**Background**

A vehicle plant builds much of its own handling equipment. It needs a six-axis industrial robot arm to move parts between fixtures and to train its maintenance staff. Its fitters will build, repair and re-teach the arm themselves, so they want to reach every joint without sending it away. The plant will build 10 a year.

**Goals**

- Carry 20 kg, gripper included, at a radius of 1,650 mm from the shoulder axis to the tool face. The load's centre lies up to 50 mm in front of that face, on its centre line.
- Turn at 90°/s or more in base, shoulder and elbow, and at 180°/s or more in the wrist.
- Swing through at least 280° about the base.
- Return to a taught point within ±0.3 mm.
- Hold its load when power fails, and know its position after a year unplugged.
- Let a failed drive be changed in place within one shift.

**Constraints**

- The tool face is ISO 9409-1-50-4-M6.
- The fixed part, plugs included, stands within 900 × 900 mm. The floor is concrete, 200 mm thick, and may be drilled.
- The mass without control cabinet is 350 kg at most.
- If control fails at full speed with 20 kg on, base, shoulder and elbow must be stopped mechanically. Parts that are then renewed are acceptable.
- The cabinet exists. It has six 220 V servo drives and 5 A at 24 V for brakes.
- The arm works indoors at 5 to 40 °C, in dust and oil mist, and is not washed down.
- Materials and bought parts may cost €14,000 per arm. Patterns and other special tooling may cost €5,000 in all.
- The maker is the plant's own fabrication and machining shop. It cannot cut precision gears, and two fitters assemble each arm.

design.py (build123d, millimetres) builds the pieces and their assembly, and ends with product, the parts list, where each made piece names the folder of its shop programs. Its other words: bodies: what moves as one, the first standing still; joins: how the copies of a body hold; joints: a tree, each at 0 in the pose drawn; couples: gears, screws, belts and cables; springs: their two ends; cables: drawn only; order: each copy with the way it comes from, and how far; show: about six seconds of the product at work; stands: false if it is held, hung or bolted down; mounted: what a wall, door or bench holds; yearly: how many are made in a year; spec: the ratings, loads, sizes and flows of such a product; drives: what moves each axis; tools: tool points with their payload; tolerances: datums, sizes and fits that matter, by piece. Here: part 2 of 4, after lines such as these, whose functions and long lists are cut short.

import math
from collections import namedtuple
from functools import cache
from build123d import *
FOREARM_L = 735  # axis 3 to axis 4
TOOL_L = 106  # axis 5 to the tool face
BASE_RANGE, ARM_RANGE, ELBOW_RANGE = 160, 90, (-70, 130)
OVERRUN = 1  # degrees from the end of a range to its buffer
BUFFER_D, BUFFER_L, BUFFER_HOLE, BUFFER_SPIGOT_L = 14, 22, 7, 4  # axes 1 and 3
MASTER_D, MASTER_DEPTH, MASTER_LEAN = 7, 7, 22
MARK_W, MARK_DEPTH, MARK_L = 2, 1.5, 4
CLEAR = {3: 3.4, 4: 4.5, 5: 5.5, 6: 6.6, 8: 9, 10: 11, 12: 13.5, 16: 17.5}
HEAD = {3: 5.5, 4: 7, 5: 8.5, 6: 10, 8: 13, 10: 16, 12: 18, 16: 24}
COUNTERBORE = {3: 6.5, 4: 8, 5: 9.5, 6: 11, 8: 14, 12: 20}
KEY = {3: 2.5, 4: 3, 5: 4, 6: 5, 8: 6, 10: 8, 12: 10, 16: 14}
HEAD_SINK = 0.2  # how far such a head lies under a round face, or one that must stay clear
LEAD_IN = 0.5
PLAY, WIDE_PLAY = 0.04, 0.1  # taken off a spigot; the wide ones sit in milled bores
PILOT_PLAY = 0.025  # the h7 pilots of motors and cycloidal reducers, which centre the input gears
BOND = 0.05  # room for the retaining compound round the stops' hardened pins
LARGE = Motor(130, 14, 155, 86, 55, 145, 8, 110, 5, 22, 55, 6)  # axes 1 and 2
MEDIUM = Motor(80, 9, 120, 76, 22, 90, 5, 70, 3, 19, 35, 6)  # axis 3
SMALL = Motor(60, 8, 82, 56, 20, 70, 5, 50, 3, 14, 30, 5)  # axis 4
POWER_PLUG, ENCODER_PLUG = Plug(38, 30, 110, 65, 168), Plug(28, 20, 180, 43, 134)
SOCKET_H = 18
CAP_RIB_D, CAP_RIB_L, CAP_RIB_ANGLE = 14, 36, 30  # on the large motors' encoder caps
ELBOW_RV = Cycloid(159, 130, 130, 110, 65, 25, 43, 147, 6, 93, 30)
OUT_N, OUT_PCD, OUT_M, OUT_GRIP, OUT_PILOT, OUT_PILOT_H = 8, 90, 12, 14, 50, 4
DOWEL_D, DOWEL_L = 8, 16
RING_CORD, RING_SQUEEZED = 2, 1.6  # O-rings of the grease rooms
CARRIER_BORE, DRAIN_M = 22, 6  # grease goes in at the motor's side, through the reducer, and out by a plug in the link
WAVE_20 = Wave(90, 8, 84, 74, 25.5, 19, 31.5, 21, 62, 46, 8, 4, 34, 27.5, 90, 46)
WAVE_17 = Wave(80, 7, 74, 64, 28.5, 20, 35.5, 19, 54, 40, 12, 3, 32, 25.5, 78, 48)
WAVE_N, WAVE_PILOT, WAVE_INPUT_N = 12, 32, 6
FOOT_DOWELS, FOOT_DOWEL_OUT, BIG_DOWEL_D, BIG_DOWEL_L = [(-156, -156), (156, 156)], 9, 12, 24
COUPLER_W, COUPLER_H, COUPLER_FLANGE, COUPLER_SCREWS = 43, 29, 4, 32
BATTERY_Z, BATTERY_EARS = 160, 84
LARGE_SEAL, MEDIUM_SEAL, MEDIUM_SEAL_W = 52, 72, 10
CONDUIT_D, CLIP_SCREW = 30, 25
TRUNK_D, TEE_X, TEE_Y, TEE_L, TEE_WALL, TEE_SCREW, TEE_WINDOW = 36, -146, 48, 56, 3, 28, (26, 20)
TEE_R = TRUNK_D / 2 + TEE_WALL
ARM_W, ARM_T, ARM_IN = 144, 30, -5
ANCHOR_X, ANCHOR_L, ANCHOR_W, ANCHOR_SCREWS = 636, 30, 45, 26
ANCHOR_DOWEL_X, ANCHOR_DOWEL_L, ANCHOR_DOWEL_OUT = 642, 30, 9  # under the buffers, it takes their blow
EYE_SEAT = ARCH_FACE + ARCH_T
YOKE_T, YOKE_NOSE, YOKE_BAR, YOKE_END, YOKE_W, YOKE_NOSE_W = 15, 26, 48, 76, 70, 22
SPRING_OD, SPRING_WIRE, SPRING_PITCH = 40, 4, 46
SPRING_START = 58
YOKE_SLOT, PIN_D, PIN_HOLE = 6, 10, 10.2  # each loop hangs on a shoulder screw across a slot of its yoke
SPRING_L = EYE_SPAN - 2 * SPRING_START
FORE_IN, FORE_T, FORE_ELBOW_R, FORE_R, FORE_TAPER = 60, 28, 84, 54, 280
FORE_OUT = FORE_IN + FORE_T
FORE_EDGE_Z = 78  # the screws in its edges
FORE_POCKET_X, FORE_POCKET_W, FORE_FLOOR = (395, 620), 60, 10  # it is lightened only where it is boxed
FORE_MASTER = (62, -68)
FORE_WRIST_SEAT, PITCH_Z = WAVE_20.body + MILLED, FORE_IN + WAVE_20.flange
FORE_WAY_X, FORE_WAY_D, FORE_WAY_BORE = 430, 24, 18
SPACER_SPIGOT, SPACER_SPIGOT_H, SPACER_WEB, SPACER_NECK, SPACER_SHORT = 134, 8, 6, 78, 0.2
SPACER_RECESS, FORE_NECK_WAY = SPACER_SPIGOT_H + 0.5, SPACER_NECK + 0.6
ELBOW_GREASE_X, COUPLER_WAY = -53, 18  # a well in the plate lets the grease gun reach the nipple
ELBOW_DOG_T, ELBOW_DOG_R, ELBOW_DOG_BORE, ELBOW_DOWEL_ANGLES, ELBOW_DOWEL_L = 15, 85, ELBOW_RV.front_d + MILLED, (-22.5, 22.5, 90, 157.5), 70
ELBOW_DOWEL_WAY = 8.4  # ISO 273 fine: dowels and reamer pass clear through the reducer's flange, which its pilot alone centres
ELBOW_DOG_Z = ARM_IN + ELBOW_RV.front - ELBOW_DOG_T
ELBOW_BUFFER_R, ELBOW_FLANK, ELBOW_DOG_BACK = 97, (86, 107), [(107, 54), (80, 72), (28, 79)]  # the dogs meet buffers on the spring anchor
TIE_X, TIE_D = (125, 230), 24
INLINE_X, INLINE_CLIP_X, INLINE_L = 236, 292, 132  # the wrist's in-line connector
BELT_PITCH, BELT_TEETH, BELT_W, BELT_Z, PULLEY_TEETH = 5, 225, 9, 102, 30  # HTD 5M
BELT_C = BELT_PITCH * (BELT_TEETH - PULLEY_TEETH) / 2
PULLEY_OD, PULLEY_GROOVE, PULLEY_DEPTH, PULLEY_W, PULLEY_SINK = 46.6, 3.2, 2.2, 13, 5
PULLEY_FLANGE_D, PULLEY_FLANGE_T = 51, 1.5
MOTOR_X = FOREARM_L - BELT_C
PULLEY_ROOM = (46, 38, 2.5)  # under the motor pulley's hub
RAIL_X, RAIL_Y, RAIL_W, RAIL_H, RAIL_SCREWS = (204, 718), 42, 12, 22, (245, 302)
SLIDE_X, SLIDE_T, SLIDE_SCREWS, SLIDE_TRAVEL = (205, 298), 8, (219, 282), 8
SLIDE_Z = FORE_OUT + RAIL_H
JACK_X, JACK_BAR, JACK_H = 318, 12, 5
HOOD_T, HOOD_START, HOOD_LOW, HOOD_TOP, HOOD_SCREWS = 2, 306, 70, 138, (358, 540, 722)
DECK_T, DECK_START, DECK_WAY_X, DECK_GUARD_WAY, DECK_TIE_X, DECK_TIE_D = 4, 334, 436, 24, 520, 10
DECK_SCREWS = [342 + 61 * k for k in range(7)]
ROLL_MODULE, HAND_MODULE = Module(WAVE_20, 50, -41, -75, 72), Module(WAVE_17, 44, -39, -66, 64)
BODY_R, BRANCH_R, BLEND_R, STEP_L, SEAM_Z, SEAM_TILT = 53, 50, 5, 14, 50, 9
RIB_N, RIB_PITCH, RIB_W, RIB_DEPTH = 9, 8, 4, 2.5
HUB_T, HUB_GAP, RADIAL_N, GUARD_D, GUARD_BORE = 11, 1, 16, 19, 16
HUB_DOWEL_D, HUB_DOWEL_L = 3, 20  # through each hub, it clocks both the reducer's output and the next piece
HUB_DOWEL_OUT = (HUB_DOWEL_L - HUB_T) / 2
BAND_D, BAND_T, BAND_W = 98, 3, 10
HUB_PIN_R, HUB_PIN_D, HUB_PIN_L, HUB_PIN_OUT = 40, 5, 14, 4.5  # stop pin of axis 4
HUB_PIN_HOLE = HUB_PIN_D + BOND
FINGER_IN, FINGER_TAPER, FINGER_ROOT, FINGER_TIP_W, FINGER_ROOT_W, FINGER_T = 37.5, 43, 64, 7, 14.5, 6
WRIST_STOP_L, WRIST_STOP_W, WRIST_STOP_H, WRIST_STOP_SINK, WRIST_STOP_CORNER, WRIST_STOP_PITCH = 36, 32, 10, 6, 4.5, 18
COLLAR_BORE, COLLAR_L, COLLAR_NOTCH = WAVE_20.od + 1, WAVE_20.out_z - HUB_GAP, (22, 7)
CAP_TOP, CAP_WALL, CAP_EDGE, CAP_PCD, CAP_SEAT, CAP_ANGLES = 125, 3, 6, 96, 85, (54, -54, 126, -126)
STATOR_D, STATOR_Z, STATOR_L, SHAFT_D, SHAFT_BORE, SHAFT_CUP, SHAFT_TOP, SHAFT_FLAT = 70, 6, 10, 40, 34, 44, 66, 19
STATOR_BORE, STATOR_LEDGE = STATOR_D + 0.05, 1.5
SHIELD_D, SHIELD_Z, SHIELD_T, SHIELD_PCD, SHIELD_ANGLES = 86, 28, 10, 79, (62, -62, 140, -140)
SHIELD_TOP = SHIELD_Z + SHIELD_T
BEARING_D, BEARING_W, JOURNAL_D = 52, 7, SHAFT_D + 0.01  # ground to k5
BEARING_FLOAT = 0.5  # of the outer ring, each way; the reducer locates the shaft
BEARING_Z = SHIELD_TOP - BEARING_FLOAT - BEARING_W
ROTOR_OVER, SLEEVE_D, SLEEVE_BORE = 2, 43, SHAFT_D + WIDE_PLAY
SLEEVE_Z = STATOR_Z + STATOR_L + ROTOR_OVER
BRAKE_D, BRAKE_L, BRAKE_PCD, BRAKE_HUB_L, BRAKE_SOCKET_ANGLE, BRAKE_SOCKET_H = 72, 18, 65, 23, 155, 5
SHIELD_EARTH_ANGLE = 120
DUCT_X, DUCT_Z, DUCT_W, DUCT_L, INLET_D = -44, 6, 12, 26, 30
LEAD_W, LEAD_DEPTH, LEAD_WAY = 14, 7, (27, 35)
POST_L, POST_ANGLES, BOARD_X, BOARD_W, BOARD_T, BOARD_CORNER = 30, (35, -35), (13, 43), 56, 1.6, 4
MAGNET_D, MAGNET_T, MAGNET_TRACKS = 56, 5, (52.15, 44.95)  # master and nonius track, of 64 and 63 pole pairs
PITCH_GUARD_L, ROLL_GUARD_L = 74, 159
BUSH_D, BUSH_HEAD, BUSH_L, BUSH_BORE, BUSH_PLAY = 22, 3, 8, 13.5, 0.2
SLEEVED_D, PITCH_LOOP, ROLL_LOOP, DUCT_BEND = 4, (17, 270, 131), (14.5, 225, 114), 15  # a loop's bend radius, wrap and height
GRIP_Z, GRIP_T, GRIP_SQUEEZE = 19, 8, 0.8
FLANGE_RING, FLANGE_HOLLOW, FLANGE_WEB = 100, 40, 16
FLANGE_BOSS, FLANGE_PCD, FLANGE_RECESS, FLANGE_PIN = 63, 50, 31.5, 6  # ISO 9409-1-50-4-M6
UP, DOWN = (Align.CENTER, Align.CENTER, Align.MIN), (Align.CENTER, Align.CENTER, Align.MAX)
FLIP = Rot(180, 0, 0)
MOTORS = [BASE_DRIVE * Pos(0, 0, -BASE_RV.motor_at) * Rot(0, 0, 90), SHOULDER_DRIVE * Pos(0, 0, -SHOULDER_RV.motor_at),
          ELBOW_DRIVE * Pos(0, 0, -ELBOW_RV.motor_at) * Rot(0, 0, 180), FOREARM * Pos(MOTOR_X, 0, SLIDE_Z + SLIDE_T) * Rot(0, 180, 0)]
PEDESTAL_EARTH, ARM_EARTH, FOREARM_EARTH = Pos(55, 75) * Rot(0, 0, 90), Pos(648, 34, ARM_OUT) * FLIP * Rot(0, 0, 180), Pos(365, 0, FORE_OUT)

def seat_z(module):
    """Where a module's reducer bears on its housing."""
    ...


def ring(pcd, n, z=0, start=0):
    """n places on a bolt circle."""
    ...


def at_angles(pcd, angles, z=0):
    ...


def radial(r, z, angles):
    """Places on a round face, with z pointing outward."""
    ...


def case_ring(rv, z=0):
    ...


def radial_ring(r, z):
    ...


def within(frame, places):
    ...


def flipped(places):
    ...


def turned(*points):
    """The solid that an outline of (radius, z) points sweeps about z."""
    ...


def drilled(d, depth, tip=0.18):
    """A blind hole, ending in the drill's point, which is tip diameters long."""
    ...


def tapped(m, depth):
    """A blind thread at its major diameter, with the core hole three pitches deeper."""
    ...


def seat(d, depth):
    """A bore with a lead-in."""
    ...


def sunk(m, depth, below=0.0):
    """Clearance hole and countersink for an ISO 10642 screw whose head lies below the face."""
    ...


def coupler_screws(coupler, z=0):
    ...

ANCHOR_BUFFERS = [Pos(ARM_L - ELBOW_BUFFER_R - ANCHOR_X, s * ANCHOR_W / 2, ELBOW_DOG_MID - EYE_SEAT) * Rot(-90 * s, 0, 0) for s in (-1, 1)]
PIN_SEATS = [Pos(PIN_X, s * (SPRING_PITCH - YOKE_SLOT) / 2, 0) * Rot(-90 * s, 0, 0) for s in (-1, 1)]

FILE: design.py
def make_spring_anchor():
    with BuildPart() as anchor:
        Box(ANCHOR_L, ANCHOR_W, EYE_SEAT - ARM_IN, align=DOWN)
        add(tapped(8, 15), mode=Mode.SUBTRACT)
        with Locations(Pos(0, 0, ARM_IN - EYE_SEAT) * FLIP), GridLocations(0, ANCHOR_SCREWS, 1, 2):
            add(tapped(8, 16), mode=Mode.SUBTRACT)
        with Locations(Pos(ANCHOR_DOWEL_X - ANCHOR_X, 0, ARM_IN - EYE_SEAT) * FLIP):
            add(drilled(BIG_DOWEL_D, ANCHOR_DOWEL_OUT + 1), mode=Mode.SUBTRACT)
        with Locations(*ANCHOR_BUFFERS):
            add(drilled(BUFFER_HOLE, BUFFER_SPIGOT_L + 0.5), mode=Mode.SUBTRACT)
    return anchor.part


def yoke_places(x):
    """On the two springs' axes, with z pointing away from the eye."""
    return [Pos(x, y * SPRING_PITCH / 2, 0) * Rot(0, 90, 0) for y in (-1, 1)]


def make_spring_yoke():
    half = [(YOKE_NOSE, YOKE_NOSE_W / 2), (YOKE_BAR, YOKE_NOSE_W / 2 + 5), (YOKE_BAR, YOKE_W / 2), (YOKE_END, YOKE_W / 2)]
    with BuildPart() as yoke:
        with BuildSketch() as outline:
            Polygon(*[(x, -y) for x, y in half], *half[::-1], align=None)
            fillet([v for v in outline.vertices() if abs(v.Y) > YOKE_W / 2 - 1], 3)
            with Locations((YOKE_END, 0)), GridLocations(0, SPRING_PITCH, 1, 2):
                RectangleRounded(2 * (YOKE_END - SPRING_START) + SPRING_WIRE, YOKE_SLOT, 2, mode=Mode.SUBTRACT)
        extrude(amount=YOKE_T / 2, both=True)
        with Locations(Pos(YOKE_NOSE, 0, 0) * Rot(0, -90, 0)):
            add(tapped(10, 25), mode=Mode.SUBTRACT)
        with Locations(*PIN_SEATS):
            Cylinder(8 / 2, SPRING_PITCH / 2, align=DOWN, mode=Mode.SUBTRACT)
            Cylinder(PIN_HOLE / 2, YOKE_W, align=UP, mode=Mode.SUBTRACT)
    return yoke.part


def make_balance_spring():
    r, wire = SPRING_OD / 2, SPRING_WIRE / 2
    coils = SPRING_OD - SPRING_WIRE
    with BuildPart() as spring:
        add(tube(SPRING_OD, SPRING_OD - 2 * SPRING_WIRE, coils, SPRING_L - coils))
        with Locations((0, 0, r), (0, 0, SPRING_L - r)):
            Torus(r - wire, wire, rotation=(90, 0, 0))
        with Locations((0, 0, coils + wire), (0, 0, SPRING_L - coils - wire)):  # the turns that lead to the loops
            Box(SPRING_WIRE, SPRING_OD - SPRING_WIRE, 1.2 * SPRING_WIRE)
    return spring.part


# ================================================================ axis 3 and forearm
ELBOW_DOWELS = at_angles(ELBOW_RV.pcd, ELBOW_DOWEL_ANGLES)
ELBOW_GREASE = Pos(ELBOW_GREASE_X, 0, FORE_IN + SPACER_SPIGOT_H)


def make_elbow_spacer():
    rv, c = ELBOW_RV, LEAD_IN
    inner, spigot, neck, pilot, seal = rv.rear_d / 2, (SPACER_SPIGOT - WIDE_PLAY) / 2, SPACER_NECK / 2, MEDIUM.pilot / 2, MEDIUM_SEAL / 2
    mouth, back, end = ARM_IN + rv.back, FORE_IN + SPACER_SPIGOT_H, FORE_OUT - SPACER_SHORT
    floor = back - SPACER_WEB
    with BuildPart() as spacer:
        add(turned((inner + 2 * c, mouth), (rv.od / 2, mouth), (rv.od / 2, FORE_IN), (spigot, FORE_IN), (spigot, back - c), (spigot - c, back), (neck, back), (neck, end - c), (neck - c, end),
                   (pilot + c, end), (pilot, end - c), (pilot, floor + MEDIUM_SEAL_W), (seal, floor + MEDIUM_SEAL_W), (seal, floor + c), (seal + c, floor), (inner, floor), (inner, mouth + 2 * c)))
        for d, places in ((CLEAR[rv.m], case_ring(rv)), (DOWEL_D, ELBOW_DOWELS), (6, [ELBOW_GREASE])):
            with Locations(*places):
                Hole(d / 2)
    return spacer.part


def elbow_nose(end, s):
    """The corners of a dog whose flank meets the anchor's buffer square at that end of the range."""
    reach = ANCHOR_W / 2 + BUFFER_L
    corners = [(ELBOW_DOG_R - 2, 0), *[(u, reach) for u in ELBOW_FLANK], *ELBOW_DOG_BACK]
    return [Vector(u, s * v).rotate(Axis.Z, s * OVERRUN - end - 90) for u, v in corners][::s]


def make_elbow_dog():
    with BuildPart() as dog:
        with BuildSketch() as outline:
            Circle(ELBOW_DOG_R)
            for end, s in zip(ELBOW_RANGE, (1, -1)):
                Polygon(*elbow_nose(end, s), align=None)
            fillet(outline.vertices(), 3)
        extrude(amount=ELBOW_DOG_T)
        with Locations((0, 0, ELBOW_DOG_T)):
            add(seat(ELBOW_DOG_BORE, ELBOW_DOG_T), mode=Mode.SUBTRACT)
        for d, places in ((CLEAR[ELBOW_RV.m], case_ring(ELBOW_RV)), (DOWEL_D, ELBOW_DOWELS)):
            with Locations(*places):
                Hole(d / 2)
    return dog.part


HOOD_PLACES = [Pos(x, s * FORE_R, FORE_EDGE_Z) * Rot(-90 * s, 0, 0) for x in HOOD_SCREWS for s in (-1, 1)]
TAPER_ANGLE = math.degrees(math.asin(FORE_ELBOW_R / math.hypot(FORE_TAPER, FORE_R)) - math.atan2(FORE_R, FORE_TAPER))
TIE_PLACES = [Rot(0, 0, -TAPER_ANGLE) * Pos(x, FORE_ELBOW_R, FORE_EDGE_Z) * Rot(-90, 0, 0) for x in TIE_X]
RAIL_PLACES = [(x, y) for x in RAIL_SCREWS for y in (-RAIL_Y, RAIL_Y)]
DECK_PLACES = [(x, y) for x in DECK_SCREWS for y in (-RAIL_Y, RAIL_Y)]
SLIDE_PLACES = [(x, y) for x in SLIDE_SCREWS for y in (-RAIL_Y, RAIL_Y)]
WRIST_STOP_SEAT = Pos(FOREARM_L, 0, FORE_IN) * FLIP * Rot(0, 0, 180)
WRIST_STOP_MID = FINGER_ROOT + WRIST_STOP_L / 2
INLINE_CLIP = Location(Plane(origin=(INLINE_CLIP_X, FORE_R, FORE_EDGE_Z - CLIP_SCREW), x_dir=(0, 0, 1), z_dir=(0, 1, 0)))
INLINE = INLINE_CLIP * Pos(0, INLINE_X - INLINE_CLIP_X, CONDUIT_D / 2 + 3) * Rot(-90, 0, 0)


def wrist_stop_screws(z):
    return [Pos(WRIST_STOP_MID + s * WRIST_STOP_PITCH / 2, 0, z) for s in (-1, 1)]


def wrist_stop_foot(play=0):
    with BuildSketch() as outline:
        with Locations((WRIST_STOP_MID, 0)):
            RectangleRounded(WRIST_STOP_L + play, WRIST_STOP_W + play, WRIST_STOP_CORNER)
    return outline.sketch


def make_forearm():
    touch = Vector(0, FORE_ELBOW_R).rotate(Axis.Z, -TAPER_ANGLE)
    half = [(touch.X, touch.Y), (FORE_TAPER, FORE_R), (FOREARM_L, FORE_R)]
    with BuildPart() as plate:
        with BuildSketch(Plane.XY.offset(FORE_IN)):
            Circle(FORE_ELBOW_R)
            Polygon(*[(x, -y) for x, y in half], *half[::-1], align=None)
            with Locations((FOREARM_L, 0)):
                Circle(FORE_R)
        extrude(amount=FORE_T)
        with Locations(Pos(0, 0, FORE_IN) * FLIP):  # elbow end
            add(seat(SPACER_SPIGOT, SPACER_RECESS), mode=Mode.SUBTRACT)
            Hole(FORE_NECK_WAY / 2)
            with Locations(*case_ring(ELBOW_RV)):
                add(tapped(ELBOW_RV.m, 16.5), mode=Mode.SUBTRACT)
        with Locations(*flipped(within(Pos(0, 0, FORE_IN), ELBOW_DOWELS))):
            add(drilled(DOWEL_D + BOND, ELBOW_DOG_Z + ELBOW_DOWEL_L - FORE_IN), mode=Mode.SUBTRACT)
        with Locations(*ring(MEDIUM.pcd, 4, FORE_OUT, 45)):
            add(tapped(MEDIUM.m, 9), mode=Mode.SUBTRACT)
        with Locations(ELBOW_GREASE):
            Hole(COUPLER_WAY / 2)
        with BuildSketch(Plane.XY.offset(FORE_OUT)):
            with Locations((sum(FORE_POCKET_X) / 2, 0)):
                RectangleRounded(FORE_POCKET_X[1] - FORE_POCKET_X[0], FORE_POCKET_W, 15)
        extrude(amount=FORE_FLOOR - FORE_T, mode=Mode.SUBTRACT)
        with BuildSketch(Plane.XY.offset(FORE_OUT)):
            with Locations((MOTOR_X, 0)):
                SlotOverall(*PULLEY_ROOM[:2])
        extrude(amount=-PULLEY_ROOM[2], mode=Mode.SUBTRACT)
        with Locations(FORE_MASTER):
            Hole(MASTER_D / 2)
        with Locations(Pos(FOREARM_L, 0, FORE_IN) * FLIP):  # wrist end
            add(seat(2 * BRANCH_R, PITCH_Z - FORE_IN), mode=Mode.SUBTRACT)
        with Locations(Pos(FOREARM_L, 0, PITCH_Z) * FLIP):
            add(seat(FORE_WRIST_SEAT, FORE_T), mode=Mode.SUBTRACT)
            with Locations(*ring(WAVE_20.pcd, WAVE_N)):
                add(tapped(3, 10), mode=Mode.SUBTRACT)
        with BuildSketch(Plane(WRIST_STOP_SEAT)):
            add(wrist_stop_foot(WIDE_PLAY))
        extrude(amount=-WRIST_STOP_SINK, mode=Mode.SUBTRACT)
        with Locations(*within(WRIST_STOP_SEAT, wrist_stop_screws(-WRIST_STOP_SINK))):
            add(tapped(5, 11), mode=Mode.SUBTRACT)
        with Locations(Pos(FORE_WAY_X, 0, FORE_IN) * FLIP):
            add(seat(FORE_WAY_D, FORE_T), mode=Mode.SUBTRACT)
        with Locations(*[Pos(x, y, FORE_IN) * FLIP for x, y in RAIL_PLACES]):
            CounterBoreHole(CLEAR[6] / 2, COUNTERBORE[6] / 2, 6.5)
        with Locations(*HOOD_PLACES, *TIE_PLACES):
            add(tapped(4, 8), mode=Mode.SUBTRACT)
        with Locations(INLINE_CLIP * Pos(CLIP_SCREW, 0)):
            add(tapped(6, 11), mode=Mode.SUBTRACT)
        with Locations(FOREARM_EARTH, *[Pos(x, y, FORE_OUT) for x, y in SLIDE_PLACES + DECK_PLACES]):
            add(tapped(5, 11), mode=Mode.SUBTRACT)
    return plate.part


# ================================================================ axis 4
RAIL_END = Pos(RAIL_X[0], 0, RAIL_H / 2) * Rot(0, -90, 0)


def make_motor_rail():
    with BuildPart() as rail:
        with Locations((sum(RAIL_X) / 2, 0)):
            Box(RAIL_X[1] - RAIL_X[0], RAIL_W, RAIL_H, align=UP)
        for d, places in ((6, RAIL_SCREWS), (5, [JACK_X]), (CLEAR[5], (*SLIDE_SCREWS, *DECK_SCREWS))):
            with Locations(*[(x, 0) for x in places]):
                Hole(d / 2)
        with Locations(RAIL_END):
            add(tapped(4, 8), mode=Mode.SUBTRACT)
    return rail.part


def make_forearm_deck():
    half = RAIL_Y + RAIL_W / 2
    with BuildPart() as deck:
        with BuildSketch():
            with Locations((FOREARM_L, 0)):
                Circle(half)
                Rectangle(FOREARM_L - DECK_START, 2 * half, align=(Align.MAX, Align.CENTER))
        extrude(amount=DECK_T)
        for d, places in ((DECK_GUARD_WAY, [(FOREARM_L, 0)]), (FORE_WAY_D, [(DECK_WAY_X, 0)]), (CLEAR[5], DECK_PLACES), (4, [(DECK_TIE_X, 0)])):
            with Locations(*places):
                Hole(d / 2)
    return deck.part


def make_rail_cover():  # shuts the belt in between the rails
    with BuildPart() as cover:
        with BuildSketch():
            Rectangle(RAIL_H - 1, 2 * RAIL_Y + RAIL_W)
            with GridLocations(0, 2 * RAIL_Y, 1, 2):
                Circle(CLEAR[4] / 2, mode=Mode.SUBTRACT)
        extrude(amount=HOOD_T)
    return cover.part


def make_motor_slide():
    with BuildPart() as slide:
        with BuildSketch():
            with Locations((sum(SLIDE_X) / 2, 0)):
                RectangleRounded(SLIDE_X[1] - SLIDE_X[0], 2 * RAIL_Y + RAIL_W + 2, 3)
            with Locations(*SLIDE_PLACES):
                SlotCenterToCenter(SLIDE_TRAVEL, CLEAR[5], mode=Mode.SUBTRACT)
        extrude(amount=SLIDE_T)
        with Locations((MOTOR_X, 0, SLIDE_T)):
            add(seat(SMALL.pilot, SLIDE_T), mode=Mode.SUBTRACT)
            with Locations(*ring(SMALL.pcd, 4, 0, 45)):
                Hole(SMALL.m / 2)
    return slide.part


def make_jack_bar():
    with BuildPart() as bar:
        Box(JACK_BAR, 2 * RAIL_Y + RAIL_W, JACK_BAR, align=UP)
        with GridLocations(0, 2 * RAIL_Y, 1, 2):
            Hole(CLEAR[5] / 2)
        with Locations(Pos(0, 0, JACK_H) * Rot(0, 90, 0)):
            Hole(5 / 2)
    return bar.part


def pulley_outline(first=90):
    """HTD 5M teeth, with a groove at that angle."""
    with BuildSketch() as teeth:
        Circle(PULLEY_OD / 2)
        with PolarLocations(PULLEY_OD / 2, PULLEY_TEETH, first):
            SlotOverall(2 * PULLEY_DEPTH, PULLEY_GROOVE, mode=Mode.SUBTRACT)
    return teeth.sketch


def make_wrist_pulley():  # z = 0 bears on the reducer's input
    with BuildPart() as pulley:
        extrude(Pos(0, 0, -4) * pulley_outline(), amount=PULLEY_W)
        with Locations(Pos(0, 0, -4) * FLIP):
            Cylinder(PULLEY_FLANGE_D / 2, PULLEY_FLANGE_T, align=DOWN)
            add(seat(WAVE_20.in_d, 4), mode=Mode.SUBTRACT)
        with Locations((0, 0, PULLEY_W - 4)):
            Cylinder(35 / 2, PULLEY_SINK, align=DOWN, mode=Mode.SUBTRACT)
        Hole(WAVE_20.bore / 2)
        with Locations(*ring(WAVE_20.in_pcd, WAVE_INPUT_N)):
            Hole(CLEAR[3] / 2)
    return pulley.part


def hood_outline(r):
    with BuildSketch() as outline:
        with Locations((FOREARM_L, 0)):
            Circle(r)
            Rectangle(FOREARM_L - HOOD_START, 2 * r, align=(Align.MAX, Align.CENTER))
    return outline.sketch


def make_belt_cover_skirt():
    with BuildPart() as skirt:
        extrude(Pos(0, 0, HOOD_LOW) * (hood_outline(FORE_R + HOOD_T) - hood_outline(FORE_R)), amount=HOOD_TOP - HOOD_LOW)
        with Locations(*HOOD_PLACES):
            Hole(CLEAR[4] / 2, 2 * HOOD_T)
    return skirt.part


def make_belt_cover_face():
    with BuildPart() as face:
        extrude(hood_outline(FORE_R + HOOD_T), amount=HOOD_T)
    return face.part


def make_belt_cover_end():  # reaches down to the motor's slide
    with BuildPart() as end:
        Box(HOOD_TOP - SLIDE_Z - SLIDE_T - 1, 2 * FORE_R, HOOD_T, align=(Align.MIN, Align.CENTER, Align.MIN))
    return end.part


# ================================================================ wrist
HUB_PIN = Pos(HUB_PIN_R, 0)


def make_wrist_stop():
    half = [(FINGER_IN, FINGER_TIP_W / 2), (FINGER_TAPER, FINGER_TIP_W / 2), (FINGER_ROOT, FINGER_ROOT_W / 2)]
    with BuildPart() as stop:
        with BuildSketch(Plane.XY.offset(WRIST_STOP_H)) as outline:
            add(wrist_stop_foot())
            Polygon(*[(x, -y) for x, y in half], *half[::-1], align=None)
            fillet([v for v in outline.vertices() if abs(abs(v.Y) - FINGER_ROOT_W / 2) < 0.01], WRIST_STOP_CORNER)
        extrude(amount=-FINGER_T)
        with BuildSketch(Plane.XY.offset(-WRIST_STOP_SINK)):
            add(wrist_stop_foot())
        extrude(amount=WRIST_STOP_SINK + WRIST_STOP_H)
        with Locations(*wrist_stop_screws(0)):
            Hole(CLEAR[5] / 2)
    return stop.part


def make_wrist_collar():  # glued into the forearm round the reducer's flange; it shuts the stop pin in, and bears the zero notch
    r, c = BRANCH_R - WIDE_PLAY / 2, LEAD_IN
    with BuildPart() as collar:
        add(turned((COLLAR_BORE / 2, 0), (r - c, 0), (r, c), (r, COLLAR_L), (COLLAR_BORE / 2, COLLAR_L)))
        with Locations((0, 0, COLLAR_L)):
            Box(2 * r, *COLLAR_NOTCH, align=(Align.MAX, Align.CENTER, Align.MAX), mode=Mode.SUBTRACT)  # for the stop's finger
            add(zero_notch(BRANCH_R), rotation=(0, 0, 90), mode=Mode.SUBTRACT)
    return collar.part


def hub_dowel(wave, z=0):
    return ring(wave.dowel_pcd, 1, z, 180 / wave.out_n)[0]


def zero_notch(r):
    """On +x, in the rim of an end face that looks up at z = 0"""
    with BuildPart() as notch:
        with BuildSketch():
            SlotCenterPoint((r + MARK_W, 0), (r - MARK_DEPTH + MARK_W / 2, 0), MARK_W)
        extrude(amount=-MARK_L)
    return notch.part


def wrist_hub(wave):
    """Screwed to a strain-wave output at z = 0; the next piece slips over it and is held by radial screws."""
    r, spigot, c = (wave.hub - WIDE_PLAY) / 2, (WAVE_PILOT - PLAY) / 2, LEAD_IN
    with BuildPart() as hub:
        add(turned((GUARD_D / 2, -2.5), (spigot - c, -2.5), (spigot, -2.5 + c), (spigot, 0), (r, 0), (r, HUB_T - c), (r - c, HUB_T), (GUARD_D / 2 + c, HUB_T), (GUARD_D / 2, HUB_T - c)))
        with Locations(*ring(wave.out_pcd, wave.out_n, HUB_T)):
            CounterBoreHole(CLEAR[wave.out_m] / 2, COUNTERBORE[wave.out_m] / 2, wave.out_m + 0.5)
        with Locations(*radial_ring(r, HUB_T / 2)):
            add(tapped(3, 9), mode=Mode.SUBTRACT)
        with Locations(hub_dowel(wave)):
            Hole(HUB_DOWEL_D / 2)
        if wave is WAVE_20:
            with Locations(HUB_PIN):
                Hole(HUB_PIN_HOLE / 2)
    return hub.part


def make_large_hub():
    return wrist_hub(WAVE_20)


def make_small_hub():
    return wrist_hub(WAVE_17)


SEAM = Plane(Pos(0, 0, SEAM_Z) * Rot(0, SEAM_TILT, 0))
CAP_PLACES = at_angles(CAP_PCD, CAP_ANGLES)
RIB_YS = [RIB_PITCH * (k - (RIB_N - 1) / 2) for k in range(RIB_N)]


def seam_height(x):
    return SEAM_Z - x * math.tan(math.radians(SEAM_TILT))


def groove_floor(y, depth=RIB_DEPTH):
    return math.sqrt(BODY_R**2 - y**2) - depth


def rib_grooves(depth, low, high):
    """The grooves between the cooling ribs, opposite the branch."""
    with BuildPart() as grooves:
        for y in RIB_YS:
            with BuildSketch(Plane.YZ.offset(groove_floor(y, depth))):
                with Locations((y, (low + high) / 2)):
                    SlotCenterToCenter(high - low, RIB_W, rotation=90)
            extrude(amount=4 * RIB_DEPTH)
    return grooves.part


def branch_face(module):
    """The mouth of the branch, with z pointing out of it."""
    return Pos(-module.branch, 0, 0) * Rot(0, -90, 0)


def module_outline(module):
    """Radius and height of the casting's body, from the neck up."""
    return [(module.neck_r, module.step - 5), (BODY_R - 1.5, module.step), (BODY_R, module.step + STEP_L)]


def module_body(module, top, extra=0):
    """The outside of a module's casting; its neck and its branch run on by extra."""
    with BuildPart() as body:
        add(turned((0, module.end - extra), (module.neck_r, module.end - extra), *module_outline(module), (BODY_R, top), (0, top)))
        with Locations(branch_face(module) * Pos(0, 0, extra)):
            Cylinder(BRANCH_R, module.branch + extra, align=DOWN)
        fillet(body.edges().filter_by(GeomType.BSPLINE), BLEND_R)
    return body.part

def module_housing(module):
    wave, top = module.wave, SEAM_Z + 15
    with BuildPart() as housing:
        add(module_body(module, top))
        split(bisect_by=SEAM, keep=Keep.BOTTOM)
        add(rib_grooves(RIB_DEPTH, module.step - 3, top), mode=Mode.SUBTRACT)
        with Locations(Pos(0, 0, module.end) * FLIP):  # the reducer's end
            add(seat(wave.od + 0.6, seat_z(module) - module.end), mode=Mode.SUBTRACT)
            add(zero_notch(module.neck_r), mode=Mode.SUBTRACT)
        with Locations(Pos(0, 0, seat_z(module)) * FLIP):
            add(seat(wave.body, wave.depth + 1.5), mode=Mode.SUBTRACT)
            with Locations(*ring(wave.pcd, WAVE_N)):
                add(tapped(3, 11), mode=Mode.SUBTRACT)
        with Locations((0, 0, seat_z(module) + wave.depth + 1.5)):  # the motor's end
            Cylinder(STATOR_BORE / 2 - STATOR_LEDGE, top - module.end, align=UP, mode=Mode.SUBTRACT)
        with Locations((0, 0, SHIELD_Z)):
            Cylinder(SHIELD_D / 2, top, align=UP, mode=Mode.SUBTRACT)
            add(seat(STATOR_BORE, SHIELD_Z - STATOR_Z), mode=Mode.SUBTRACT)
            with Locations(*at_angles(SHIELD_PCD, SHIELD_ANGLES)):
                add(tapped(3, 8), mode=Mode.SUBTRACT)
        with BuildSketch(Plane.XY.offset(DUCT_Z)):  # cable duct from the branch to the cap
            with Locations((DUCT_X, 0)):
                SlotOverall(DUCT_L, DUCT_W, rotation=90)
        extrude(amount=top - DUCT_Z, mode=Mode.SUBTRACT)
        with BuildSketch(Plane.XY.offset(SHIELD_Z)):  # way for the motor's leads
            SlotCenterPoint((0, sum(LEAD_WAY) / 2), (0, LEAD_WAY[1]), LEAD_W)
        extrude(amount=-LEAD_DEPTH, mode=Mode.SUBTRACT)
        with Locations(branch_face(module)):  # socket for the hub of the joint before
            add(seat(WAVE_20.hub, HUB_T), mode=Mode.SUBTRACT)
            Cylinder(INLET_D / 2, module.branch + DUCT_X + DUCT_W / 2 - 0.5, align=DOWN, mode=Mode.SUBTRACT)
            with Locations(*radial_ring(BRANCH_R, -HUB_T / 2)):
                add(sunk(3, 8, HEAD_SINK), mode=Mode.SUBTRACT)
            with Locations(Rot(0, 180, 0) * hub_dowel(WAVE_20, HUB_T) * FLIP):
                add(drilled(HUB_DOWEL_D, HUB_DOWEL_OUT + 1.5), mode=Mode.SUBTRACT)
            add(zero_notch(BRANCH_R), rotation=(0, 0, 90), mode=Mode.SUBTRACT)
        for place in CAP_PLACES:
            with Locations(place * Pos(0, 0, seam_height(place.position.X) + 1)):
                add(tapped(4, 14), mode=Mode.SUBTRACT)
    return housing.part


def make_roll_housing():
    return module_housing(ROLL_MODULE)


def make_hand_housing():
    return module_housing(HAND_MODULE)


def make_module_cap():
    low = SEAM_Z - 12
    with BuildPart() as cap:
        with Locations((0, 0, CAP_TOP)):
            Cylinder(BODY_R, CAP_TOP - low, align=DOWN)
        fillet(cap.edges().group_by(Axis.Z)[-1], CAP_EDGE)
        with BuildSketch(Plane.XY.offset(low)):
            Circle(BODY_R - CAP_WALL)
            with Locations(*[p * Pos(4, 0) for p in CAP_PLACES]):
                SlotCenterToCenter(8, 13, mode=Mode.SUBTRACT)
        extrude(amount=CAP_TOP - low - CAP_WALL - 1, mode=Mode.SUBTRACT)
        with BuildSketch(Plane.XY.offset(CAP_SEAT)):  # open grooves down to the screw heads
            with Locations(*[p * Pos(4, 0) for p in CAP_PLACES]):
                SlotCenterToCenter(8, COUNTERBORE[4])
        extrude(amount=CAP_TOP - CAP_SEAT, mode=Mode.SUBTRACT)
        with Locations(*CAP_PLACES):
            Hole(CLEAR[4] / 2)
        add(rib_grooves(0.6, low, CAP_TOP), mode=Mode.SUBTRACT)
        split(bisect_by=SEAM, keep=Keep.TOP)
    return cap.part


def rotor_shaft(module):
    wave, c = module.wave, LEAD_IN
    web, cup, r, slim = seat_z(module) + wave.in_z, SHAFT_CUP / 2, JOURNAL_D / 2, (SHAFT_D - PLAY) / 2
    with BuildPart() as shaft:
        add(turned((wave.in_d / 2 + c, web - 4.5), (cup, web - 4.5), (cup, STATOR_Z - ROTOR_OVER), (r, STATOR_Z - ROTOR_OVER), (r, SHIELD_TOP), (slim, SHIELD_TOP + 1), (slim, SHAFT_TOP - c), (slim - c, SHAFT_TOP),
                   (SHAFT_BORE / 2, SHAFT_TOP), (SHAFT_BORE / 2, web + 4), (wave.bore / 2, web + 4), (wave.bore / 2, web), (wave.in_d / 2, web), (wave.in_d / 2, web - 4.5 + c)))
        with Locations(*ring(wave.in_pcd, WAVE_INPUT_N, web + 2)):
            Hole(CLEAR[3] / 2, 2)
        with Locations((SHAFT_FLAT, 0, SHIELD_TOP + 2)):  # flat for the brake's hub
            Box(3, SHAFT_D, SHAFT_TOP, align=(Align.MIN, Align.CENTER, Align.MIN), mode=Mode.SUBTRACT)
    return shaft.part


def make_roll_shaft():
    return rotor_shaft(ROLL_MODULE)


def make_hand_shaft():
    return rotor_shaft(HAND_MODULE)


def make_bearing_sleeve():  # stands on the rotor, as the shoulder of the bearing's inner ring
    r, c, length = SLEEVE_BORE / 2, 0.3, BEARING_Z - SLEEVE_Z
    return turned((r + c, 0), (SLEEVE_D / 2, 0), (SLEEVE_D / 2, length), (r + c, length), (r, length - c), (r, c))


def make_end_shield():
    r, b, c, ledge = (SHIELD_D - WIDE_PLAY) / 2, BEARING_D / 2, LEAD_IN, BEARING_Z - BEARING_FLOAT - SHIELD_Z
    with BuildPart() as shield:
        add(turned((b - 1.5, 0), (r - c, 0), (r, c), (r, SHIELD_T), (b + c, SHIELD_T), (b, SHIELD_T - c), (b, ledge), (b - 1.5, ledge)))
        with BuildSketch():  # notches for the cables and the motor's leads
            with Locations((-r, 0)):
                RectangleRounded(13, DUCT_L, 3.5)
            with Locations((0, r)):
                RectangleRounded(LEAD_W, 13, 3.5)
        extrude(amount=SHIELD_T, mode=Mode.SUBTRACT)
        with Locations(*at_angles(SHIELD_PCD, SHIELD_ANGLES)):
            Hole(CLEAR[3] / 2)
        with Locations(*ring(BRAKE_PCD, 3), *at_angles(SHIELD_PCD, (*POST_ANGLES, SHIELD_EARTH_ANGLE))):
            Hole(3 / 2)
    return shield.part


def guard_tube(length):  # keeps the cables off the spinning shaft; its flare seats in the hub's lead-in
    r, glued, inner, c = GUARD_D / 2, (GUARD_D - PLAY) / 2, GUARD_BORE / 2, LEAD_IN
    return turned((inner + c, 0), (r + c, 0), (glued, glued - r - c), (glued, -HUB_T), (r - 0.25, -HUB_T - 3), (r - 0.25, -length), (inner + c, -length), (inner, -length + c), (inner, -c))


def make_pitch_guard():
    return guard_tube(PITCH_GUARD_L)


def make_roll_guard():
    return guard_tube(ROLL_GUARD_L)


def make_guard_bush():  # lines a guard tube's mouth with a round nylon lip
    r, shank = BUSH_BORE / 2, (GUARD_BORE - BUSH_PLAY) / 2
    with BuildPart() as bush:
        add(turned((r, -BUSH_L), (shank, -BUSH_L), (shank, 0), (BUSH_D / 2, 0), (BUSH_D / 2, BUSH_HEAD), (r, BUSH_HEAD)))
        fillet(bush.edges().group_by(Axis.Z)[-1].sort_by(SortBy.RADIUS)[0], BUSH_HEAD)
    return bush.part


def make_encoder_board():
    with BuildPart() as board:
        with BuildSketch() as outline:
            with Locations((sum(BOARD_X) / 2, 0)):
                Rectangle(BOARD_X[1] - BOARD_X[0], BOARD_W)
            chamfer(outline.vertices().group_by(Axis.X)[-1], BOARD_CORNER)
            with Locations(*at_angles(SHIELD_PCD, POST_ANGLES)):
                Circle(3.2 / 2, mode=Mode.SUBTRACT)
        extrude(amount=BOARD_T)
    return board.part


def make_tool_flange():  # z = 0 at the mouth of its socket
    r, socket, c = HAND_MODULE.neck_r, WAVE_17.hub / 2, LEAD_IN
    face, rim = TOOL_L + HAND_MODULE.end - HUB_GAP, FLANGE_RING + HAND_MODULE.end - HUB_GAP
    boss, recess = (FLANGE_BOSS - PLAY) / 2, FLANGE_RECESS / 2
    with BuildPart() as flange:
        add(turned((0, face - FLANGE_WEB), (FLANGE_HOLLOW / 2, face - FLANGE_WEB), (FLANGE_HOLLOW / 2, HUB_T), (socket, HUB_T), (socket, c), (socket + c, 0), (r, 0),
                   (r, rim - 1.5), (r - 1.5, rim), (boss, rim), (boss, face - c), (boss - c, face), (recess + c, face), (recess, face - c), (recess, face - 6), (0, face - 6)))
        with Locations(*ring(FLANGE_PCD, 4, face, 45)):
            add(tapped(6, 10), mode=Mode.SUBTRACT)
        with Locations(*ring(FLANGE_PCD, 1, face)):
            add(drilled(FLANGE_PIN, 8), mode=Mode.SUBTRACT)
        with Locations(hub_dowel(WAVE_17, HUB_T) * FLIP):
            add(drilled(HUB_DOWEL_D, HUB_DOWEL_OUT + 1.5), mode=Mode.SUBTRACT)
        with Locations(FLIP):
            add(zero_notch(r), mode=Mode.SUBTRACT)
        with Locations(*radial_ring(r, HUB_T / 2)):
            add(sunk(3, 8, HEAD_SINK), mode=Mode.SUBTRACT)
    return flange.part


# ================================================================ bought: motors
@cache
def make_motor_case(motor):
    """A braked servo motor with an absolute encoder: flange at z = 0, connections on +y."""
    half, relief = motor.side / 2, motor.pcd / 2 / math.sqrt(2) - HEAD[motor.m] / 2 - 1.5
    with BuildPart() as case:
        with BuildSketch():
            Rectangle(motor.side, motor.side)
            Circle(1.27 * half, mode=Mode.INTERSECT)
        extrude(amount=-motor.body)
        with BuildSketch(Plane.XY.offset(-motor.flange)):  # corner grooves over the screws
            with GridLocations(2 * (relief + half), 2 * (relief + half), 2, 2):
                RectangleRounded(motor.side, motor.side, HEAD[motor.m] / 2)
        extrude(amount=-motor.body, mode=Mode.SUBTRACT)
        with BuildSketch(Plane.XY.offset(-motor.body)):  # the encoder's cap
            if motor is LARGE:
                Circle(motor.cap_d / 2)
            else:
                RegularPolygon(motor.cap_d / 2, 8, major_radius=False, rotation=22.5)
        extrude(amount=-motor.cap_l)
        fillet(case.edges().group_by(Axis.Z)[0], motor.side / 20)
        Cylinder((motor.pilot - PILOT_PLAY) / 2, motor.pilot_h, align=UP)
        with Locations(*ring(motor.pcd, 4, 0, 45)):
            Hole(CLEAR[motor.m] / 2, motor.flange)
        with Locations((0, 0, -0.8 * motor.body)):  # seam of the brake's housing
            Box(motor.side + 2, motor.side + 2, 0.8, mode=Mode.SUBTRACT)
            Cylinder(half - 1, 0.8)
        with Locations((0, 0, motor.pilot_h)):
            Cylinder(motor.shaft / 2 + 0.05, motor.body, align=DOWN, mode=Mode.SUBTRACT)
        if motor is LARGE:
            for plug in (POWER_PLUG, ENCODER_PLUG):
                with Locations(plug_place(plug)):
                    Cylinder(plug.socket_d / 2, SOCKET_H, align=UP)
                    Box(plug.d - 2, plug.d - 2, 8, align=DOWN)
            with Locations(*flipped(ring(motor.cap_d + 2 * HEAD[6], 4, -motor.body, 45))):  # heads of the tie screws
                Cylinder(HEAD[6] / 2, 6, align=UP)
                add(hexagon_socket(KEY[6], 6, 3), mode=Mode.SUBTRACT)
            with Locations(*flipped(ring(motor.cap_d, 4, -motor.body, CAP_RIB_ANGLE))):  # the cap's ribs, each with its screw
                Cylinder(CAP_RIB_D / 2, CAP_RIB_L, align=UP)
                with Locations((HEAD[3] / 2 + 0.5, 0, CAP_RIB_L)):
                    Cylinder(HEAD[3] / 2, 3, align=UP)
                    add(hexagon_socket(KEY[3], 3, 1.5), mode=Mode.SUBTRACT)
        else:
            with Locations(*lead_outlets(motor)):
                Box(16, 18, 14)
    return case.part


def plug_place(plug):
    return Pos(0, plug.seat + 2, -plug.along) * Rot(-90, 0, 0)


def plugged(k, plug):
    """The plugs of motor 1 are turned toward the pedestal's open back."""
    return MOTORS[k] * plug_place(plug) * Rot(0, 0, (180, 0)[k])


def lead_outlets(motor):
    """The power and the encoder connector of a small motor."""
    return [Pos(0, motor.side / 2, -0.68 * motor.body) * Rot(-90, 0, 0), Pos(0, motor.cap_d / 2, -motor.body - motor.cap_l / 2) * Rot(-90, 0, 0)]


@cache
def make_motor_shaft(motor):
    with BuildPart() as shaft:
        with Locations((0, 0, motor.shaft_l)):
            Cylinder(motor.shaft / 2, motor.shaft_l + motor.body - motor.pilot_h - 1, align=DOWN)
        chamfer(shaft.edges().group_by(Axis.Z)[-1], LEAD_IN)
        with BuildSketch(Plane.YZ):  # DIN 6885 key
            with Locations((0, (motor.shaft_l + motor.pilot_h) / 2 + 1)):
                SlotOverall(motor.shaft_l - motor.pilot_h - 7, motor.key, rotation=90)
        extrude(amount=motor.shaft / 2 + 0.4 * motor.key)
        if motor is not SMALL:
            with Locations((0, 0, motor.shaft_l)):
                Hole(6 / 2, 18)
    return shaft.part


@cache
def make_motor_plug(plug):
    """A round, keyed elbow plug with a coupling nut; the cable leaves toward -x."""
    r, knee = plug.d / 2, plug.reach - plug.seat - 2 - plug.d / 2 + 2
    with BuildPart() as elbow:
        add(turned((plug.socket_d / 2, 3), (r - 1, 3), (r, 4), (r, 26), (r - 3, 28), (r - 3, 38), (r - 1, 40), (r - 1, knee + r - 8), (r - 7, knee + r - 2), (0, knee + r - 2), (0, SOCKET_H), (plug.socket_d / 2, SOCKET_H)))
        with Locations(Pos(0, 0, knee) * Rot(0, -90, 0)):
            add(turned((0, 0), (r - 3, 0), (r - 3, r + 10), (r - 6, r + 12), (r - 6, r + 26), (0, r + 26)))
    return elbow.part


# ================================================================ bought: reducers
def ring_z(rv):
    return -rv.back - 7


@cache
def make_cycloid_case(rv):
    front, rear, bore, groove, c = (rv.front_d - PLAY) / 2, (rv.rear_d - PILOT_PLAY) / 2, rv.carrier / 2 + 0.05, rv.rear_d / 2 - RING_SQUEEZED, 1
    with BuildPart() as case:
        add(turned((bore, -3), (front - c, -3), (front, -3 - c), (front, -rv.front), (rv.od / 2, -rv.front), (rv.od / 2, -rv.back), (rear, -rv.back),
                   (rear, ring_z(rv) + 1.35), (groove, ring_z(rv) + 1.35), (groove, ring_z(rv) - 1.35), (rear, ring_z(rv) - 1.35),
                   (rear, -rv.length + c), (rear - c, -rv.length), (bore, -rv.length)))
        with Locations(*case_ring(rv)):
            Hole(CLEAR[rv.m] / 2)
        if rv is ELBOW_RV:  # ordered with clearance holes for the dog ring's dowels
            with Locations(*within(FLIP, ELBOW_DOWELS)):
                Hole(ELBOW_DOWEL_WAY / 2)
    return case.part


@cache
def make_cycloid_output(rv):
    """The carrier, with the two spur gears of its crank shafts on the input side."""
    r, pilot, back, c = rv.carrier / 2, (OUT_PILOT - PLAY) / 2, 4 - rv.length, LEAD_IN
    with BuildPart() as carrier:
        add(turned((CARRIER_BORE / 2, OUT_PILOT_H), (pilot - c, OUT_PILOT_H), (pilot, OUT_PILOT_H - c), (pilot, 0), (r - c, 0), (r, -c), (r, back), (r - 6, back), (r - 6, back + 18),
                   (CARRIER_BORE / 2, back + 18)))
        with Locations((0, 0, back + 18)), GridLocations(r + 4, 0, 2, 1):
            Cylinder((r + 4) / 2 - 10.5, 8, align=DOWN)
        with Locations(*ring(OUT_PCD, OUT_N)):
            Hole(OUT_M / 2, 24)
        with Locations(*ring(OUT_PCD, 1, 0, 180 / OUT_N)):
            Hole(DOWEL_D / 2, DOWEL_L / 2)
    return carrier.part


def gear_tip(rv):
    """From the motor's flange to the end of the input gear."""
    return rv.motor_at - rv.length + 24


def gear_seat(motor):
    """Where the input gear's screw bears."""
    return motor.shaft_l + 8


@cache
def make_input_gear(rv, motor):  # the end of its sleeve that enters the shaft seal has the lead-in of DIN 3760
    r, start, end = rv.sleeve / 2, motor.pilot_h + 2, motor.shaft_l + 4
    with BuildPart() as gear:
        add(turned((motor.shaft / 2, start), (r - LEAD_IN, start), (r, start + LEAD_IN), (r, end - 4), (r - 1.5, end), (10, end), (10, gear_tip(rv)), (6, gear_tip(rv)), (6, gear_seat(motor)),
                   (CLEAR[6] / 2, gear_seat(motor)), (CLEAR[6] / 2, motor.shaft_l), (motor.shaft / 2, motor.shaft_l)))
        with Locations((0, 0, start)):
            Box(motor.shaft / 2 + 0.45 * motor.key, motor.key, motor.shaft_l - start, align=(Align.MIN, Align.CENTER, Align.MIN), mode=Mode.SUBTRACT)
        with Locations((0, 0, gear_tip(rv))), PolarLocations(10, 14):  # teeth
            Box(4.5, 2, 12, align=DOWN, mode=Mode.SUBTRACT)
    return gear.part


@cache
def make_wave_housing(wave):
    body, c = (wave.body - PLAY) / 2, 0.8
    with BuildPart() as case:
        add(turned((wave.bore / 2 + 2.55, -wave.depth), (body - c, -wave.depth), (body, -wave.depth + c), (body, 0), (wave.od / 2, 0), (wave.od / 2, wave.flange), (body, wave.flange),
                   (body, wave.out_z - 1 - c), (body - c, wave.out_z - 1), (wave.out_d / 2 + 0.05, wave.out_z - 1), (wave.out_d / 2 + 0.05, 2), (wave.bore / 2 + 2.55, 2)))
        with Locations(*ring(wave.pcd, WAVE_N)):
            Hole(CLEAR[3] / 2)
    return case.part


@cache
def make_wave_output(wave):
    with BuildPart() as output:
        with Locations((0, 0, wave.out_z)):
            Cylinder(wave.out_d / 2, wave.out_z - 2.1, align=DOWN)
            add(seat(WAVE_PILOT, 3), mode=Mode.SUBTRACT)
        Hole(wave.bore / 2 + 2.55)
        with Locations(*ring(wave.out_pcd, wave.out_n, wave.out_z)):
            Hole(wave.out_m / 2, 7)
        with Locations(hub_dowel(wave, wave.out_z)):
            Hole(HUB_DOWEL_D / 2, HUB_DOWEL_OUT + 1)
    return output.part


@cache
def make_wave_input(wave):
    r, end = wave.bore / 2, (wave.in_d - PLAY) / 2
    with BuildPart() as shaft:
        add(turned((r, -wave.in_z), (end, -wave.in_z), (end, -wave.depth - 0.2), (r + 2.5, -wave.depth - 0.2), (r + 2.5, wave.out_z - 3.5), (r, wave.out_z - 3.5)))
        with Locations(*ring(wave.in_pcd, WAVE_INPUT_N, -wave.in_z)):
            Hole(3 / 2, 5)
    return shaft.part


# ================================================================ bought: inside the wrist modules
def tube(outer, inner, low, high):
    return turned((inner / 2, low), (outer / 2, low), (outer / 2, high), (inner / 2, high))


def make_stator():
    with BuildPart() as stack:
        add(tube(STATOR_D, 51, 0, STATOR_L))
        with Locations((0, 0, STATOR_L / 2)), PolarLocations(51 / 2, 18):
            Box(2.4, 1.2, STATOR_L, mode=Mode.SUBTRACT)
    return stack.part


LEAD_PLUG = Vector(0, 39.6, 56)  # the motor's connector, above its stack's foot


def make_windings():
    """Both end windings, and the phase leads up to their connector."""
    with BuildPart() as windings:
        for low in (-5, STATOR_L):
            add(tube(66, 53.6, low, low + 5))
        with Locations((0, 0, -5), (0, 0, STATOR_L + 5)), PolarLocations(30, 18):
            Box(8, 1, 7, mode=Mode.SUBTRACT)
        with BuildSketch(Plane.YZ):
            with BuildLine():
                Polyline((30, STATOR_L + 4), (30, STATOR_L + 8), (LEAD_PLUG.Y, STATOR_L + 8), (LEAD_PLUG.Y, LEAD_PLUG.Z - 10))
                offset(amount=0.9, side=Side.BOTH)
            make_face()
        extrude(amount=2.7, both=True)
        with Locations(LEAD_PLUG):
            Box(11, 5.4, 12, align=DOWN)
    return windings.part


def make_rotor():
    with BuildPart() as rotor:
        add(tube(49.8, JOURNAL_D + 0.04, -ROTOR_OVER, STATOR_L + ROTOR_OVER))
        with Locations((0, 0, STATOR_L / 2)), PolarLocations(24.9, 20):
            Box(5.4, 0.5, STATOR_L + 2 * ROTOR_OVER, mode=Mode.SUBTRACT)
    return rotor.part


def bearing_ring(bore, outer):
    with BuildPart() as race:
        with BuildSketch(Plane.XZ) as section:
            with Locations(((bore + outer) / 4, BEARING_W / 2)):
                Rectangle((outer - bore) / 2, BEARING_W)
            chamfer(section.vertices(), 0.3)
            with Locations(((SHAFT_D + BEARING_D) / 4, BEARING_W / 2)):
                Circle(1.56, mode=Mode.SUBTRACT)
        revolve(axis=Axis.Z)
    return race.part


def make_bearing_outer():
    return bearing_ring(47.8, BEARING_D)


def make_bearing_inner():
    return bearing_ring(SHAFT_D, 44.2)


def make_bearing_balls():
    with BuildPart() as balls:
        add(tube(47, 45, 2.9, 5.3))
        with Locations((0, 0, BEARING_W / 2)), PolarLocations((SHAFT_D + BEARING_D) / 4, 28):
            Sphere(1.5)
    return balls.part


BRAKE_SOCKET = at_angles(BRAKE_PCD, [BRAKE_SOCKET_ANGLE], BRAKE_L + BRAKE_SOCKET_H)[0]


def make_brake_body():
    r = BRAKE_D / 2
    with BuildPart() as body:
        add(turned((24.5, 0), (r, 0), (r, BRAKE_L - 0.5), (r - 0.5, BRAKE_L), (23, BRAKE_L), (23, 5), (30, 5), (30, 2), (24.5, 2)))
        with Locations(*ring(BRAKE_PCD, 3)):
            Hole(CLEAR[3] / 2)
        with Locations(BRAKE_SOCKET):
            Box(5, 8, BRAKE_SOCKET_H, align=DOWN)
    return body.part


def make_brake_disc():
    top = BRAKE_HUB_L
    with BuildPart() as disc:
        add(turned((0, 0), (22, 0), (22, 2.05), (29, 2.05), (29, 4.95), (22, 4.95), (22, top), (0, top)))
        Cylinder(SHAFT_D / 2 + 0.02, 3, align=UP, mode=Mode.SUBTRACT)
        with BuildSketch():
            Circle(SHAFT_D / 2)
            with Locations((SHAFT_FLAT + 0.02, 0)):
                Rectangle(3, SHAFT_D, align=(Align.MIN, Align.CENTER), mode=Mode.SUBTRACT)
        extrude(amount=top, mode=Mode.SUBTRACT)
    return disc.part


def make_magnet_ring():
    return tube(MAGNET_D, SHAFT_D, 0, MAGNET_T)


def make_board_post():
    with BuildPart() as post:
        with BuildSketch():
            RegularPolygon(5.5 / 2, 6, major_radius=False, rotation=30)
        extrude(amount=POST_L)
        Cylinder(3 / 2, 6, align=DOWN)
        with Locations((0, 0, POST_L)):
            Hole(3 / 2, 6)
    return post.part


def make_joint_band():  # stretched onto the branch, over its screws
    return tube(BAND_D + 2 * BAND_T, BAND_D, WAVE_20.out_z + HUB_T - BAND_W, WAVE_20.out_z + HUB_T)


def make_duct_grip():
    with BuildPart() as grip:
        with BuildSketch():
            with Locations((DUCT_X, 0)):
                SlotOverall(DUCT_L + GRIP_SQUEEZE, DUCT_W + GRIP_SQUEEZE, rotation=90)
                SlotOverall(4 * SLEEVED_D, SLEEVED_D, rotation=90, mode=Mode.SUBTRACT)
        extrude(amount=GRIP_T)
    return grip.part


# ================================================================ bought: belt drive, seals, rod ends, fittings
def belt_point(s, h):
    """s along the belt from the top of the motor's pulley, h outside its pitch line."""
    r = PULLEY_TEETH * BELT_PITCH / (2 * math.pi)
    lap, s = divmod(s, BELT_C + math.pi * r)
    turn = max(s - BELT_C, 0) / r
    x, y = min(s, BELT_C) + (r + h) * math.sin(turn), (r + h) * math.cos(turn)
    return (BELT_C - x, -y) if lap else (x, y)


def make_belt():
    tooth = [(-1.45, -0.58), (-0.8, -2.4), (0.8, -2.4), (1.45, -0.58)]
    with BuildPart() as belt:
        with BuildSketch():
            with Locations((BELT_C / 2, 0)):
                SlotCenterToCenter(BELT_C, PULLEY_OD + 3.5)
            Polygon(*[belt_point((k + 0.5) * BELT_PITCH + u, h) for k in range(BELT_TEETH) for u, h in tooth][::-1], align=None, mode=Mode.SUBTRACT)
        extrude(amount=BELT_W / 2, both=True)
    return belt.part


PULLEY_HUB = (-15, -7, 33)  # the motor pulley's hub: from, to, diameter


def make_motor_pulley():
    low, high, d = PULLEY_HUB
    with BuildPart() as pulley:
        extrude(pulley_outline(0), amount=6, both=True)
        with Locations((0, 0, -6.75), (0, 0, 6.75)):
            Cylinder(PULLEY_FLANGE_D / 2, PULLEY_FLANGE_T)
        with Locations((0, 0, high)):
            Cylinder(d / 2, high - low, align=DOWN)
        Hole(SMALL.shaft / 2)
        Box(SMALL.shaft / 2 + 2.3, SMALL.key, -3 * low, align=(Align.MAX, Align.CENTER, Align.CENTER), mode=Mode.SUBTRACT)
        with Locations(*radial(d / 2, low + 4.5, [90])):
            Hole(5 / 2, d / 2)
    return pulley.part


def make_shaft_seal(d, outer, w):  # DIN 3760 A
    r, big = d / 2, outer / 2
    return turned((big - 0.6, 0), (big, 0.7), (big, w - 0.7), (big - 0.6, w), (big - 2.2, w), (big - 2.4, 2), (r + 2.1, 2), (r + 2.3, w - 0.4), (r + 1.6, w - 0.4), (r, w - 2), (r + 1.4, 2), (r + 1.5, 0))


def ring_bore(rv):
    return rv.rear_d - 2 * RING_CORD


def make_o_ring(bore):
    with BuildPart() as seal:
        Torus((bore + RING_CORD) / 2, RING_CORD / 2)
    return seal.part


def make_grease_nipple():  # DIN 71412 A
    with BuildPart() as nipple:
        add(turned((0, -5.5), (2.4, -5.5), (3, -4.9), (3, 3), (2.45, 4.4), (2.45, 5.8), (3.25, 6.8), (3.25, 7.9), (1.6, 10.5), (0, 10.5)))
        with BuildSketch():
            RegularPolygon(7 / 2, 6, major_radius=False, rotation=30)
        extrude(amount=3)
    return nipple.part


def make_rod_end():
    with BuildPart() as body:
        Cylinder(28 / 2, 10.5, rotation=(90, 0, 0))
        fillet(body.edges().filter_by(GeomType.CIRCLE), 1.5)
        add(turned((0, -11.7), (5.8, -11.7), (5.6, -15.5), (5, -19), (5, -46.5), (4, -48), (0, -48)))
        Sphere(19.05 / 2 + 0.03, mode=Mode.SUBTRACT)
    return body.part


def make_rod_end_ball():
    with BuildPart() as ball:
        Sphere(19.05 / 2)
        Box(20, 14, 20, mode=Mode.INTERSECT)
        Cylinder(10 / 2, 14, rotation=(90, 0, 0), mode=Mode.SUBTRACT)
    return ball.part


def make_eye_screw():  # ISO 7379
    with BuildPart() as screw:
        add(turned((0, -13), (3.25, -13), (4, -12.25), (4, -2.8), (3.1, -2.8), (3.1, 0), (5, 0), (5, 16), (8, 16), (8, 22.4), (7.4, 23), (0, 23)))
        add(hexagon_socket(5, 23, 4.2), mode=Mode.SUBTRACT)
    return screw.part


def make_bulkhead(coupler):
    """Bulkhead housing with its insert."""
    body = coupler.length - 20
    with BuildPart() as housing:
        with BuildSketch():
            RectangleRounded(COUPLER_W, coupler.length, 4)
        extrude(amount=COUPLER_FLANGE)
        with BuildSketch():
            RectangleRounded(COUPLER_W, body, 4)
        extrude(amount=COUPLER_H)
        Box(33, coupler.length - 36, 15, align=DOWN)
        with Locations(*coupler_screws(coupler)):
            Hole(CLEAR[4] / 2)
    return housing.part


def make_coupler_levers(coupler):
    reach = coupler.length / 2 - 11
    with BuildPart() as levers:
        for side in (-1, 1):
            with BuildSketch(Plane.YZ.offset(side * COUPLER_W / 2)):
                for s in (-1, 1):
                    Polygon(*[(s * y, z) for y, z in [(4, 13), (16, 11), (reach, 26), (reach, 44), (reach - 9, 46), (10, 36), (16, 28), (4, 23)]][::s], align=None)
                with Locations((0, 18)):
                    SlotOverall(20, 8)
            extrude(amount=side * 2)
    return levers.part


def make_coupler_hood(coupler):
    body, top = coupler.length - 20, COUPLER_H + coupler.hood
    with BuildPart() as hood:
        for z, length in ((COUPLER_H, body), (COUPLER_H + 0.45 * coupler.hood, body), (top, 0.7 * body)):
            with BuildSketch(Plane.XY.offset(z)):
                RectangleRounded(COUPLER_W, length, 4)
        loft(ruled=True)
        with BuildSketch(Plane.XY.offset(top)):
            RegularPolygon(coupler.gland / 2 + 1, 6, major_radius=False, rotation=30)
        extrude(amount=8)
        r = coupler.gland / 2
        add(turned((0, top), (r, top), (r, top + 28), (r - 6, top + 40), (0, top + 40)))
    return hood.part


def make_battery():  # two C cells in a holder with ears
    with BuildPart() as pack:
        with BuildSketch():
            RectangleRounded(BATTERY_EARS + 12, 56, 4)
        extrude(amount=3)
        with Locations((0, 0, 15)), GridLocations(0, 27, 1, 2):
            Cylinder(26 / 2, 54, rotation=(0, 90, 0))
        with GridLocations(58, 0, 2, 1):
            Box(4, 54, 24, align=UP)
        with GridLocations(BATTERY_EARS, 0, 2, 1):
            Hole(CLEAR[4] / 2)
    return pack.part


def make_inline_socket():
    r = CONDUIT_D / 2
    return turned((0, 0), (r - 5, 0), (r - 4, 2), (r - 4, 14), (r, 24), (r, 76), (r - 3, 76), (r - 3, 90), (0, 90))


def make_inline_plug():  # its coupling nut lies over the socket's end
    r = CONDUIT_D / 2
    with BuildPart() as plug:
        add(turned((r - 3, 77), (r + 2, 77), (r + 3, 78), (r + 3, 97), (r, 100), (r, INLINE_L - 20), (r - 4, INLINE_L - 12), (r - 4, INLINE_L - 2), (r - 5, INLINE_L), (0, INLINE_L),
                   (0, 90), (r - 3, 90)))
        with Locations((0, 0, 88)), PolarLocations(r + 3, 12):
            Box(1.6, 3, 24, mode=Mode.SUBTRACT)
    return plug.part


def make_clip(d):  # what it holds runs along y
    r = d / 2
    with BuildPart() as clip:
        with BuildSketch(Plane.XZ):
            with Locations((0, r + 3)):
                Circle(r + 3)
            Rectangle(CLIP_SCREW + 8, 3, align=Align.MIN)
            with Locations((0, r + 3)):
                Circle(r, mode=Mode.SUBTRACT)
        extrude(amount=10, both=True)
        with Locations((CLIP_SCREW, 0, 3)):
            Hole(CLEAR[6] / 2, 3)
    return clip.part


def make_conduit_tee():  # the wide conduit comes from -y; the branch's window lies over the foot
    with BuildPart() as tee:
        with BuildSketch(Plane.XZ):
            Rectangle(TEE_SCREW + 8, TEE_WALL, align=Align.MIN)
        extrude(amount=10, both=True)
        with Locations(Pos(0, 0, TEE_R) * Rot(90, 0, 0)):
            add(turned((TRUNK_D / 2, TEE_L / 2), (TEE_R, TEE_L / 2), (TEE_R, -TEE_L / 4), (CONDUIT_D / 2 + TEE_WALL, -TEE_L / 2), (CONDUIT_D / 2, -TEE_L / 2),
                       (CONDUIT_D / 2, -TEE_L / 4), (TRUNK_D / 2, -TEE_L / 4)))
        with BuildSketch(Plane.YZ):
            with Locations((0, TEE_R)):
                SlotOverall(*TEE_WINDOW)
        extrude(amount=TEE_R, mode=Mode.SUBTRACT)
        with Locations((TEE_SCREW, 0, TEE_WALL)):
            Hole(CLEAR[6] / 2, TEE_WALL)
    return tee.part


def make_grommet(hole, bore, panel):
    r, lip, inner, t = hole / 2, hole / 2 + min(3, panel / 3), bore / 2, 1.5
    return turned((inner + 1, -t), (lip, -t), (lip, 0), (r, 0), (r, panel), (lip, panel), (lip, panel + t), (inner + 1, panel + t), (inner, panel), (inner, 0))
